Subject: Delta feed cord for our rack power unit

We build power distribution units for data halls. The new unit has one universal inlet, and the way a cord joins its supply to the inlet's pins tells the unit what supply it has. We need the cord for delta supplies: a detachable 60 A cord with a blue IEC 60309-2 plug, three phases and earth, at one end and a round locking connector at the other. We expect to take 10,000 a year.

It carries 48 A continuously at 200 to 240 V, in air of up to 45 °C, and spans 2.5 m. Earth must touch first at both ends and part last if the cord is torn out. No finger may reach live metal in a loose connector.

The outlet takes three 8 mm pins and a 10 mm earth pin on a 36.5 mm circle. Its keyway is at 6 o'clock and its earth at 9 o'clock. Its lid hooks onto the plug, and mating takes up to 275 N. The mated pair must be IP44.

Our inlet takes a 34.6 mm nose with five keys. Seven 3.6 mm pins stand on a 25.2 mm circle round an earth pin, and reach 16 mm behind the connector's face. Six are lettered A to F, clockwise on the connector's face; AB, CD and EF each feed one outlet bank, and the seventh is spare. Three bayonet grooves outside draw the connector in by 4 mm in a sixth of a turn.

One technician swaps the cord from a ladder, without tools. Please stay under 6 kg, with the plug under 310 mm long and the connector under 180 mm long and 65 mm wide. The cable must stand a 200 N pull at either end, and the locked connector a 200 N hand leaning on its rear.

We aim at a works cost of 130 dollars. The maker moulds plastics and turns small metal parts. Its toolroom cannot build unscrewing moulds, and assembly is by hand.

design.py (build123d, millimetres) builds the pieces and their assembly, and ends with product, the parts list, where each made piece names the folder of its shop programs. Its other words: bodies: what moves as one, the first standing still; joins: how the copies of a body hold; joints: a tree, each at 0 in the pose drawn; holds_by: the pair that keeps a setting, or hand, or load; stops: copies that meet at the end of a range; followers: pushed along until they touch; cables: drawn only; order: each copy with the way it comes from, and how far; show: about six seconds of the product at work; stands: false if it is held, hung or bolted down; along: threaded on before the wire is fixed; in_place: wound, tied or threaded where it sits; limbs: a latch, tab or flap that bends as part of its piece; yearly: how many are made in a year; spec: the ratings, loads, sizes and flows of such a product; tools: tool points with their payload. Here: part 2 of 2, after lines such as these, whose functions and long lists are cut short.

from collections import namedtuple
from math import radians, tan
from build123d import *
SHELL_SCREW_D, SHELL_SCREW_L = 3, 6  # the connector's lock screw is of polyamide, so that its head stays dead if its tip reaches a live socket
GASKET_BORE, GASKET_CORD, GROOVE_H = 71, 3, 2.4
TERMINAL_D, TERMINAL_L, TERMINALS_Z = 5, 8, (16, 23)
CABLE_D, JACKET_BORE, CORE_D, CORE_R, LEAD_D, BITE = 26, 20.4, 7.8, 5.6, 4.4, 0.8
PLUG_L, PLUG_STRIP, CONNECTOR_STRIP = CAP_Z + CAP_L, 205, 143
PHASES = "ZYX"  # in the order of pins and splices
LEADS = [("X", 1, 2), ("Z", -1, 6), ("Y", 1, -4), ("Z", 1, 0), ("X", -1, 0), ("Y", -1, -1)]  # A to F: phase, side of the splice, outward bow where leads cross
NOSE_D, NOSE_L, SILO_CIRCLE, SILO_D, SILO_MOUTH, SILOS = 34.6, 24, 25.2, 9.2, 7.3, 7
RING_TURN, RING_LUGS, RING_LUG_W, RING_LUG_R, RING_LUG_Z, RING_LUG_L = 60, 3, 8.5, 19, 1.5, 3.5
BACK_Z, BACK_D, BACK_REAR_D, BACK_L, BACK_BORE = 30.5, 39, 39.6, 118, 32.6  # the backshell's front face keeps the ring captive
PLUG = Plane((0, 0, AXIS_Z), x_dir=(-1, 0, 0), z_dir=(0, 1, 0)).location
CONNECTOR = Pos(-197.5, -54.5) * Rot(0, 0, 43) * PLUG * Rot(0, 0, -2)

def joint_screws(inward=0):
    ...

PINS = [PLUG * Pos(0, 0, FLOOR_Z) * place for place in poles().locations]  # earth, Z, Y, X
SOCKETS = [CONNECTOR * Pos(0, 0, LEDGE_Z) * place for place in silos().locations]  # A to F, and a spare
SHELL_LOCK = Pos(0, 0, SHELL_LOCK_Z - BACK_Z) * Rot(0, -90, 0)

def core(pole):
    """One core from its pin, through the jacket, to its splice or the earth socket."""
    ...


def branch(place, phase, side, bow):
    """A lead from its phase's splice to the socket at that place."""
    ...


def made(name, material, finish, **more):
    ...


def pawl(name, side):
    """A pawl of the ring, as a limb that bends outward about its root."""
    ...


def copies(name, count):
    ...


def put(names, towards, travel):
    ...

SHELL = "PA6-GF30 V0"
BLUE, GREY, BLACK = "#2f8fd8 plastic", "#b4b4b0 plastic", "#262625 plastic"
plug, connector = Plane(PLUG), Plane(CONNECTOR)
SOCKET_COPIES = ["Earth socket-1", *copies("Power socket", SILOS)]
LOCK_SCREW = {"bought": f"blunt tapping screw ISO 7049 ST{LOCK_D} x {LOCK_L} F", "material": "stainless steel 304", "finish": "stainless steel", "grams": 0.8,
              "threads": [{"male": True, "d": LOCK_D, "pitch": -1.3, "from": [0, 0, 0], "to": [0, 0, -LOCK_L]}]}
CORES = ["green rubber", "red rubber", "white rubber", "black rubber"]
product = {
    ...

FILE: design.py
    "pieces": {
        **made("Front housing", SHELL, BLUE),
        **made("Contact carrier", SHELL, BLACK),
        **made("Carrier cap", SHELL, BLACK),
        **made("Earth pin", "brass C360", "nickel"),
        **made("Phase pin", "brass C360", "nickel"),
        **made("Plug body", SHELL, GREY),
        **made("Grommet", "silicone", "black rubber"),
        **made("Support washer", "steel DC01", "zinc steel"),
        **made("Rear cap", SHELL, GREY),
        **made("Clamp jaw", SHELL, GREY),
        **made("Connector body", SHELL, BLACK),
        **made("Coupling ring", SHELL, BLACK),
        **made("Contact retainer", SHELL, BLACK),
        **made("Earth socket", "copper", "silver"),  # both sockets are half-hard tellurium copper
        **made("Power socket", "copper", "silver"),
        **made("Contact spring", "stainless spring steel 301", "stainless steel", flexible=True),
        **made("Backshell", SHELL, BLACK),
        **made("Clamp bar", SHELL, BLACK),
        "Cable": {"bought": "flexible power cable 4 x 6 AWG, 600 V, 90 C, 25 to 28.5 across, cut 3.3 m", "material": "rubber CR", "finish": "#181818 rubber", "grams": 1150},
        "Splice sleeve": {"bought": "crimp butt splice 16 mm2 (6 AWG) with wire stop and sight hole, UL 486A", "material": "copper", "finish": "tin", "grams": 7},
        "Gasket": {"bought": f"ORING {GASKET_BORE}x{GASKET_CORD}", "material": "rubber EPDM"},
        "Ferrule": {"bought": "wire-end ferrule DIN 46228-1, 16 mm2 x 15", "material": "copper", "finish": "tin"},
        "Heat shrink": {"bought": "polyolefin heat-shrink sleeve 12/4, 600 V", "material": "TPE", "finish": "black rubber"},  # cross-linked polyolefin for 125 C
        "Terminal screw": {"bought": f"ISO4026 M{TERMINAL_D}x{TERMINAL_L}", "finish": "nickel"},
        "Centre screw": {"bought": "TAPPING 3.5x13"},
        "Body lock screw": {"bought": "TAPPING 2.9x16", "finish": "stainless steel"},
        "Cap lock screw": LOCK_SCREW,
        "Shell lock screw": {"bought": f"ISO4762 M{SHELL_SCREW_D}x{SHELL_SCREW_L}", "material": "PA6-GF30", "finish": BLACK},  # glass-filled polyamide, never steel
        "Jaw screw": {"bought": "ISO4762 M4x50", "finish": "stainless steel"},
        "Jaw nut": {"bought": "ISO10511 M4", "finish": "stainless steel"},
        "Bar screw": {"bought": "TAPPING 2.9x19", "finish": "blackened steel"},
    },
    "bodies": {"cord": ["Cable-1"], "ring": ["Coupling ring-1"]},
    "joins": [
        *[[name, "Cable-1", "clamp"] for name in ("Clamp jaw-1", "Clamp jaw-2", "Clamp bar-1", "Backshell-1")],
        *[[name, "Contact retainer-1", "snap"] for name in SOCKET_COPIES],
        *[[spring, name, "clamp"] for spring, name in zip(copies("Contact spring", SILOS + 1), SOCKET_COPIES)],
        *[[f"Heat shrink-{k}", f"Splice sleeve-{k}", "press"] for k in (1, 2, 3)],  # shrunk on by heat
    ],
    "joints": [{"name": "lock", "type": "hinge", "on": "cord", "moves": "ring", "at": connector.origin, "axis": -connector.z_dir, "range": [-RING_TURN, 0],
                "holds_by": ["left pawl", "Connector body-1"]}],
    "stops": [{"joint": "lock", "at": angle, "between": ["Coupling ring-1", "Connector body-1"]} for angle in (-RING_TURN, 0)],
    "limbs": [pawl("left pawl", 1), pawl("right pawl", -1)],
    "followers": [{"joint": name, "between": [name, "Connector body-1"], "toward": -1} for name in ("left pawl", "right pawl")],
    "cables": [
        *[{"d": CORE_D, "finish": colour, "through": core(pole)} for pole, colour in enumerate(CORES)],
        *[{"d": LEAD_D, "finish": CORES[1 + PHASES.index(phase)], "through": branch(place, phase, side, bow)} for place, (phase, side, bow) in zip(SOCKETS, LEADS)],
    ],
    "order": [
        {"put": ["Connector body-1"]},
        put(["Coupling ring-1"], connector.z_dir, 40),
        put(["Contact retainer-1"], connector.z_dir, 25),
        {"group": "sockets", "steps": [{"put": SOCKET_COPIES}, {"put": copies("Contact spring", SILOS + 1), "in_place": "opened"}]},  # each ring is sprung open on a cone, and closes in its groove
        put(["@sockets"], connector.z_dir, 50),  # they are crimped and spliced first, with the cores fanned out, and fed in together
        put(copies("Splice sleeve", 3), connector.z_dir, 30),
        put(copies("Heat shrink", 3), connector.z_dir, 45),
        put(["Cable-1"], connector.z_dir, 30),
        {"put": ["Backshell-1"], "along": "Cable-1"},
        put(["Shell lock screw-1"], Plane(CONNECTOR * SHELL_LOCK).z_dir, 15),
        put(["Clamp bar-1"], connector.y_dir, 25),
        put(copies("Bar screw", 2), connector.y_dir, 30),
        put(["Rear cap-1"], -plug.z_dir, 90),
        put(["Support washer-1"], -plug.z_dir, 60),
        put(["Grommet-1"], -plug.z_dir, 60),
        put(["Plug body-1"], -plug.z_dir, 60),
        {"group": "plug front", "steps": [
            {"put": ["Earth pin-1", *copies("Phase pin", 3)]},
            *[put([f"Terminal screw-{2 * k + n}" for n in (1, 2)], Plane(place).x_dir, 15) for k, place in enumerate(PINS)],
            put(["Contact carrier-1"], -plug.z_dir, 90),
            put(["Carrier cap-1"], plug.z_dir, 30),
            put(["Centre screw-1"], plug.z_dir, 40),
            put(copies("Ferrule", 4), plug.z_dir, 30),  # they come on the cores, and the terminal screws are tightened only then
            put(["Front housing-1"], -plug.z_dir, 90),
            put(["Gasket-1"], plug.z_dir, 45)]},
        put(["@plug front"], -plug.z_dir, 50),
        *[{"put": [name], "path": [list(plug.z_dir * 20), list(Plane(PLUG * place).x_dir * 25)]} for name, place in zip(copies("Body lock screw", 3), joint_screws())],
        put(["Cap lock screw-1"], plug.y_dir, 20),
        put(["Clamp jaw-1"], plug.y_dir, 35),
        put(["Clamp jaw-2"], -plug.y_dir, 35),
        put(copies("Jaw nut", 2), -plug.y_dir, 20),
        put(copies("Jaw screw", 2), plug.y_dir, 65),
    ],
    "show": [{"move": {"lock": angle}, "seconds": 1.5} for angle in (-RING_TURN, 0, -RING_TURN, 0)],
    "stands": False,  # in service it hangs between the outlet and the PDU
    "spec": {
        "volts": 240, "watts": 17200,  # passed on to the PDU, at 208 V
        "ip": 44,  # of the mated plug only; the connector, in the rack, is unsealed
        "loads": [  # the cord's pull and the mating force of a 63 A plug, and a hand leaning on the locked connector
            {"on": "Cable-1", "newtons": 200, "way": list(plug.z_dir), "at": list(plug.origin + plug.z_dir * PLUG_L)},
            *[{"on": pin, "newtons": 275 / 4, "way": list(plug.z_dir)} for pin in ("Earth pin-1", *copies("Phase pin", 3))],
            {"on": "Backshell-1", "newtons": 200, "way": [0, 0, -1], "at": list(connector.origin + connector.z_dir * (BACK_Z + BACK_L))},
        ],
        "mates": [["Front housing-1", "IEC 60309 63"]],
        "swap": {"pull": list(connector.z_dir), "grip": "Backshell-1", "release": "lock", "tools": False},
        "amps": {**dict.fromkeys(copies("Phase pin", 3) + copies("Splice sleeve", 3), 48), **dict.fromkeys(copies("Power socket", 6), 27.7)},
        "live": dict.fromkeys(copies("Power socket", 6) + copies("Splice sleeve", 3), 240),
    },
}
